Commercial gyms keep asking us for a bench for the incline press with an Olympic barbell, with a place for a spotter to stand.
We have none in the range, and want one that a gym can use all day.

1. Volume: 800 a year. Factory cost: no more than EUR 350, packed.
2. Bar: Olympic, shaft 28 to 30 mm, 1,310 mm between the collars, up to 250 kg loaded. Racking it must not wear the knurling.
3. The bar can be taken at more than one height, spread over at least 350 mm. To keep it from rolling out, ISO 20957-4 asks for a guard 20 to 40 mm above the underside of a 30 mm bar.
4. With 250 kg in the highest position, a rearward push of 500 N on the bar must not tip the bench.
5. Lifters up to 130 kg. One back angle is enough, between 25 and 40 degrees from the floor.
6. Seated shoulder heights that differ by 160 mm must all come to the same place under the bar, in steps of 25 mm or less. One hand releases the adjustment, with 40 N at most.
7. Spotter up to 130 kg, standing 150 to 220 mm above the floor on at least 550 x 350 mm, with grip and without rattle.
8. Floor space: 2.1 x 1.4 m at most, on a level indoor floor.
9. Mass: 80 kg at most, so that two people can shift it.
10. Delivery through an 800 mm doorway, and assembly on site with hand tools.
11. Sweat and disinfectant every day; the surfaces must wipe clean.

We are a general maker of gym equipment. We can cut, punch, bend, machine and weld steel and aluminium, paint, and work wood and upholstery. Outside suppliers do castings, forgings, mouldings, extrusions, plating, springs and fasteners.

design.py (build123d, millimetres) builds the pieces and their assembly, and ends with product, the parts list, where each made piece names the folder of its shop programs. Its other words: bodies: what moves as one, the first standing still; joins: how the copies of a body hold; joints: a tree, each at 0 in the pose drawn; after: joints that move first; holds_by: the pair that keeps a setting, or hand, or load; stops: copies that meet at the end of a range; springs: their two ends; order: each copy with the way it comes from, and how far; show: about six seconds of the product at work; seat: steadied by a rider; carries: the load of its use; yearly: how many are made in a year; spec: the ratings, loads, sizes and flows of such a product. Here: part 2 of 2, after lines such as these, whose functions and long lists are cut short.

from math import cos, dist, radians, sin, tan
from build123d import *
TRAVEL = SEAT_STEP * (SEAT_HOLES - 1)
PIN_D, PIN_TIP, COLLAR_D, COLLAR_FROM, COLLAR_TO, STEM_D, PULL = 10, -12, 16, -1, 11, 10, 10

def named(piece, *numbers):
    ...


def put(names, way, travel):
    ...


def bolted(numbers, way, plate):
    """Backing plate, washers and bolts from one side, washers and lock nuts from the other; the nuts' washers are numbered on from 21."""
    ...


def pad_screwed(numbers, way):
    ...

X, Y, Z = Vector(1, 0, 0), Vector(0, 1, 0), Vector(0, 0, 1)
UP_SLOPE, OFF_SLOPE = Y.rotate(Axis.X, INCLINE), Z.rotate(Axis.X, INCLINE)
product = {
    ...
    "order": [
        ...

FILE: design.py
        {"put": ["@upright 1"]}, put("@lower cross", X, 40), *bolted((1, 2), -X, "Upright plate-1"), put("@upper cross", X, 40), *bolted((3, 4), -X, "Upright plate-2"),
        put("@upright 2", X, 40), *bolted((5, 6), X, "Upright plate-3"), *bolted((7, 8), X, "Upright plate-4"),
        put("@centre frame", -Y, 40), *bolted((9, 10), Y, "Flange plate-1"),

        put("@back frame", X, 200), *bolted((11, 12), UP_SLOPE, "Flange plate-2"),
        put("Frame washer-33", Y, 60), put("Lock nut-13", Y, 60), put("Frame washer-34", Z, 20), put("Lock nut-14", Z, 20),
        put("Sole plate-1", -Z, 20), put(named("Frame washer", 13, 14), -Z, 10), put(named("Frame bolt", 13, 14), -Z, 85),
        put("@support 1", Z, 60), *bolted((15, 16), Y, "Support plate-1"), put("@support 3", Z, 60), *bolted((17, 18), Y, "Support plate-2"),
        put(named("Frame washer", 19, 20), -X, 10), put(named("Long bolt", 1, 2), -X, 115),
        *({"put": names, "path": [X * 28, Z * 60]} for names in (named("Frame washer", 39, 40), named("Lock nut", 19, 20))),
        put(named("Foam patch", 1, 2, 3, 4), Z, 10), put("Platform-1", Z, 60),
        put(named("Platform screw", 1, 2), Z, 80), put(named("Frame washer", 41, 42), -Z, 20), put(named("Lock nut", 21, 22), -Z, 20),
        put("Bushing half-2", UP_SLOPE, 170), put("Bushing half-1", UP_SLOPE, 170), put("@seat", UP_SLOPE, 360),
        put("@back pad", UP_SLOPE, 60), *pad_screwed(range(1, 7), -OFF_SLOPE),
        put("@pop pin", OFF_SLOPE, 50), *(put(f"Stop {piece}-1", -OFF_SLOPE, 20) for piece in ("washer", "lock washer", "screw")),
    ],
    "show": [
        {"move": {"pull": PULL}, "seconds": 0.6}, {"move": {"seat height": TRAVEL}, "seconds": 1.6}, {"move": {"pull": 0}, "seconds": 0.6},
        {"move": {"pull": PULL}, "seconds": 0.8}, {"move": {"seat height": 0}, "seconds": 1.6}, {"move": {"pull": 0}, "seconds": 0.6},
    ],
    "carries": [
        {"on": ["Seat cover-1"], "newtons": 1500},
        {"on": ["Back cover-1"], "newtons": 3000},
        {"on": ["Platform-1"], "newtons": 1500},
        {"on": named("Short insert", 3, 6), "newtons": 3000},
    ],
    "spec": {"size": [1270, 1890, 1605], "grams": 77300},
}
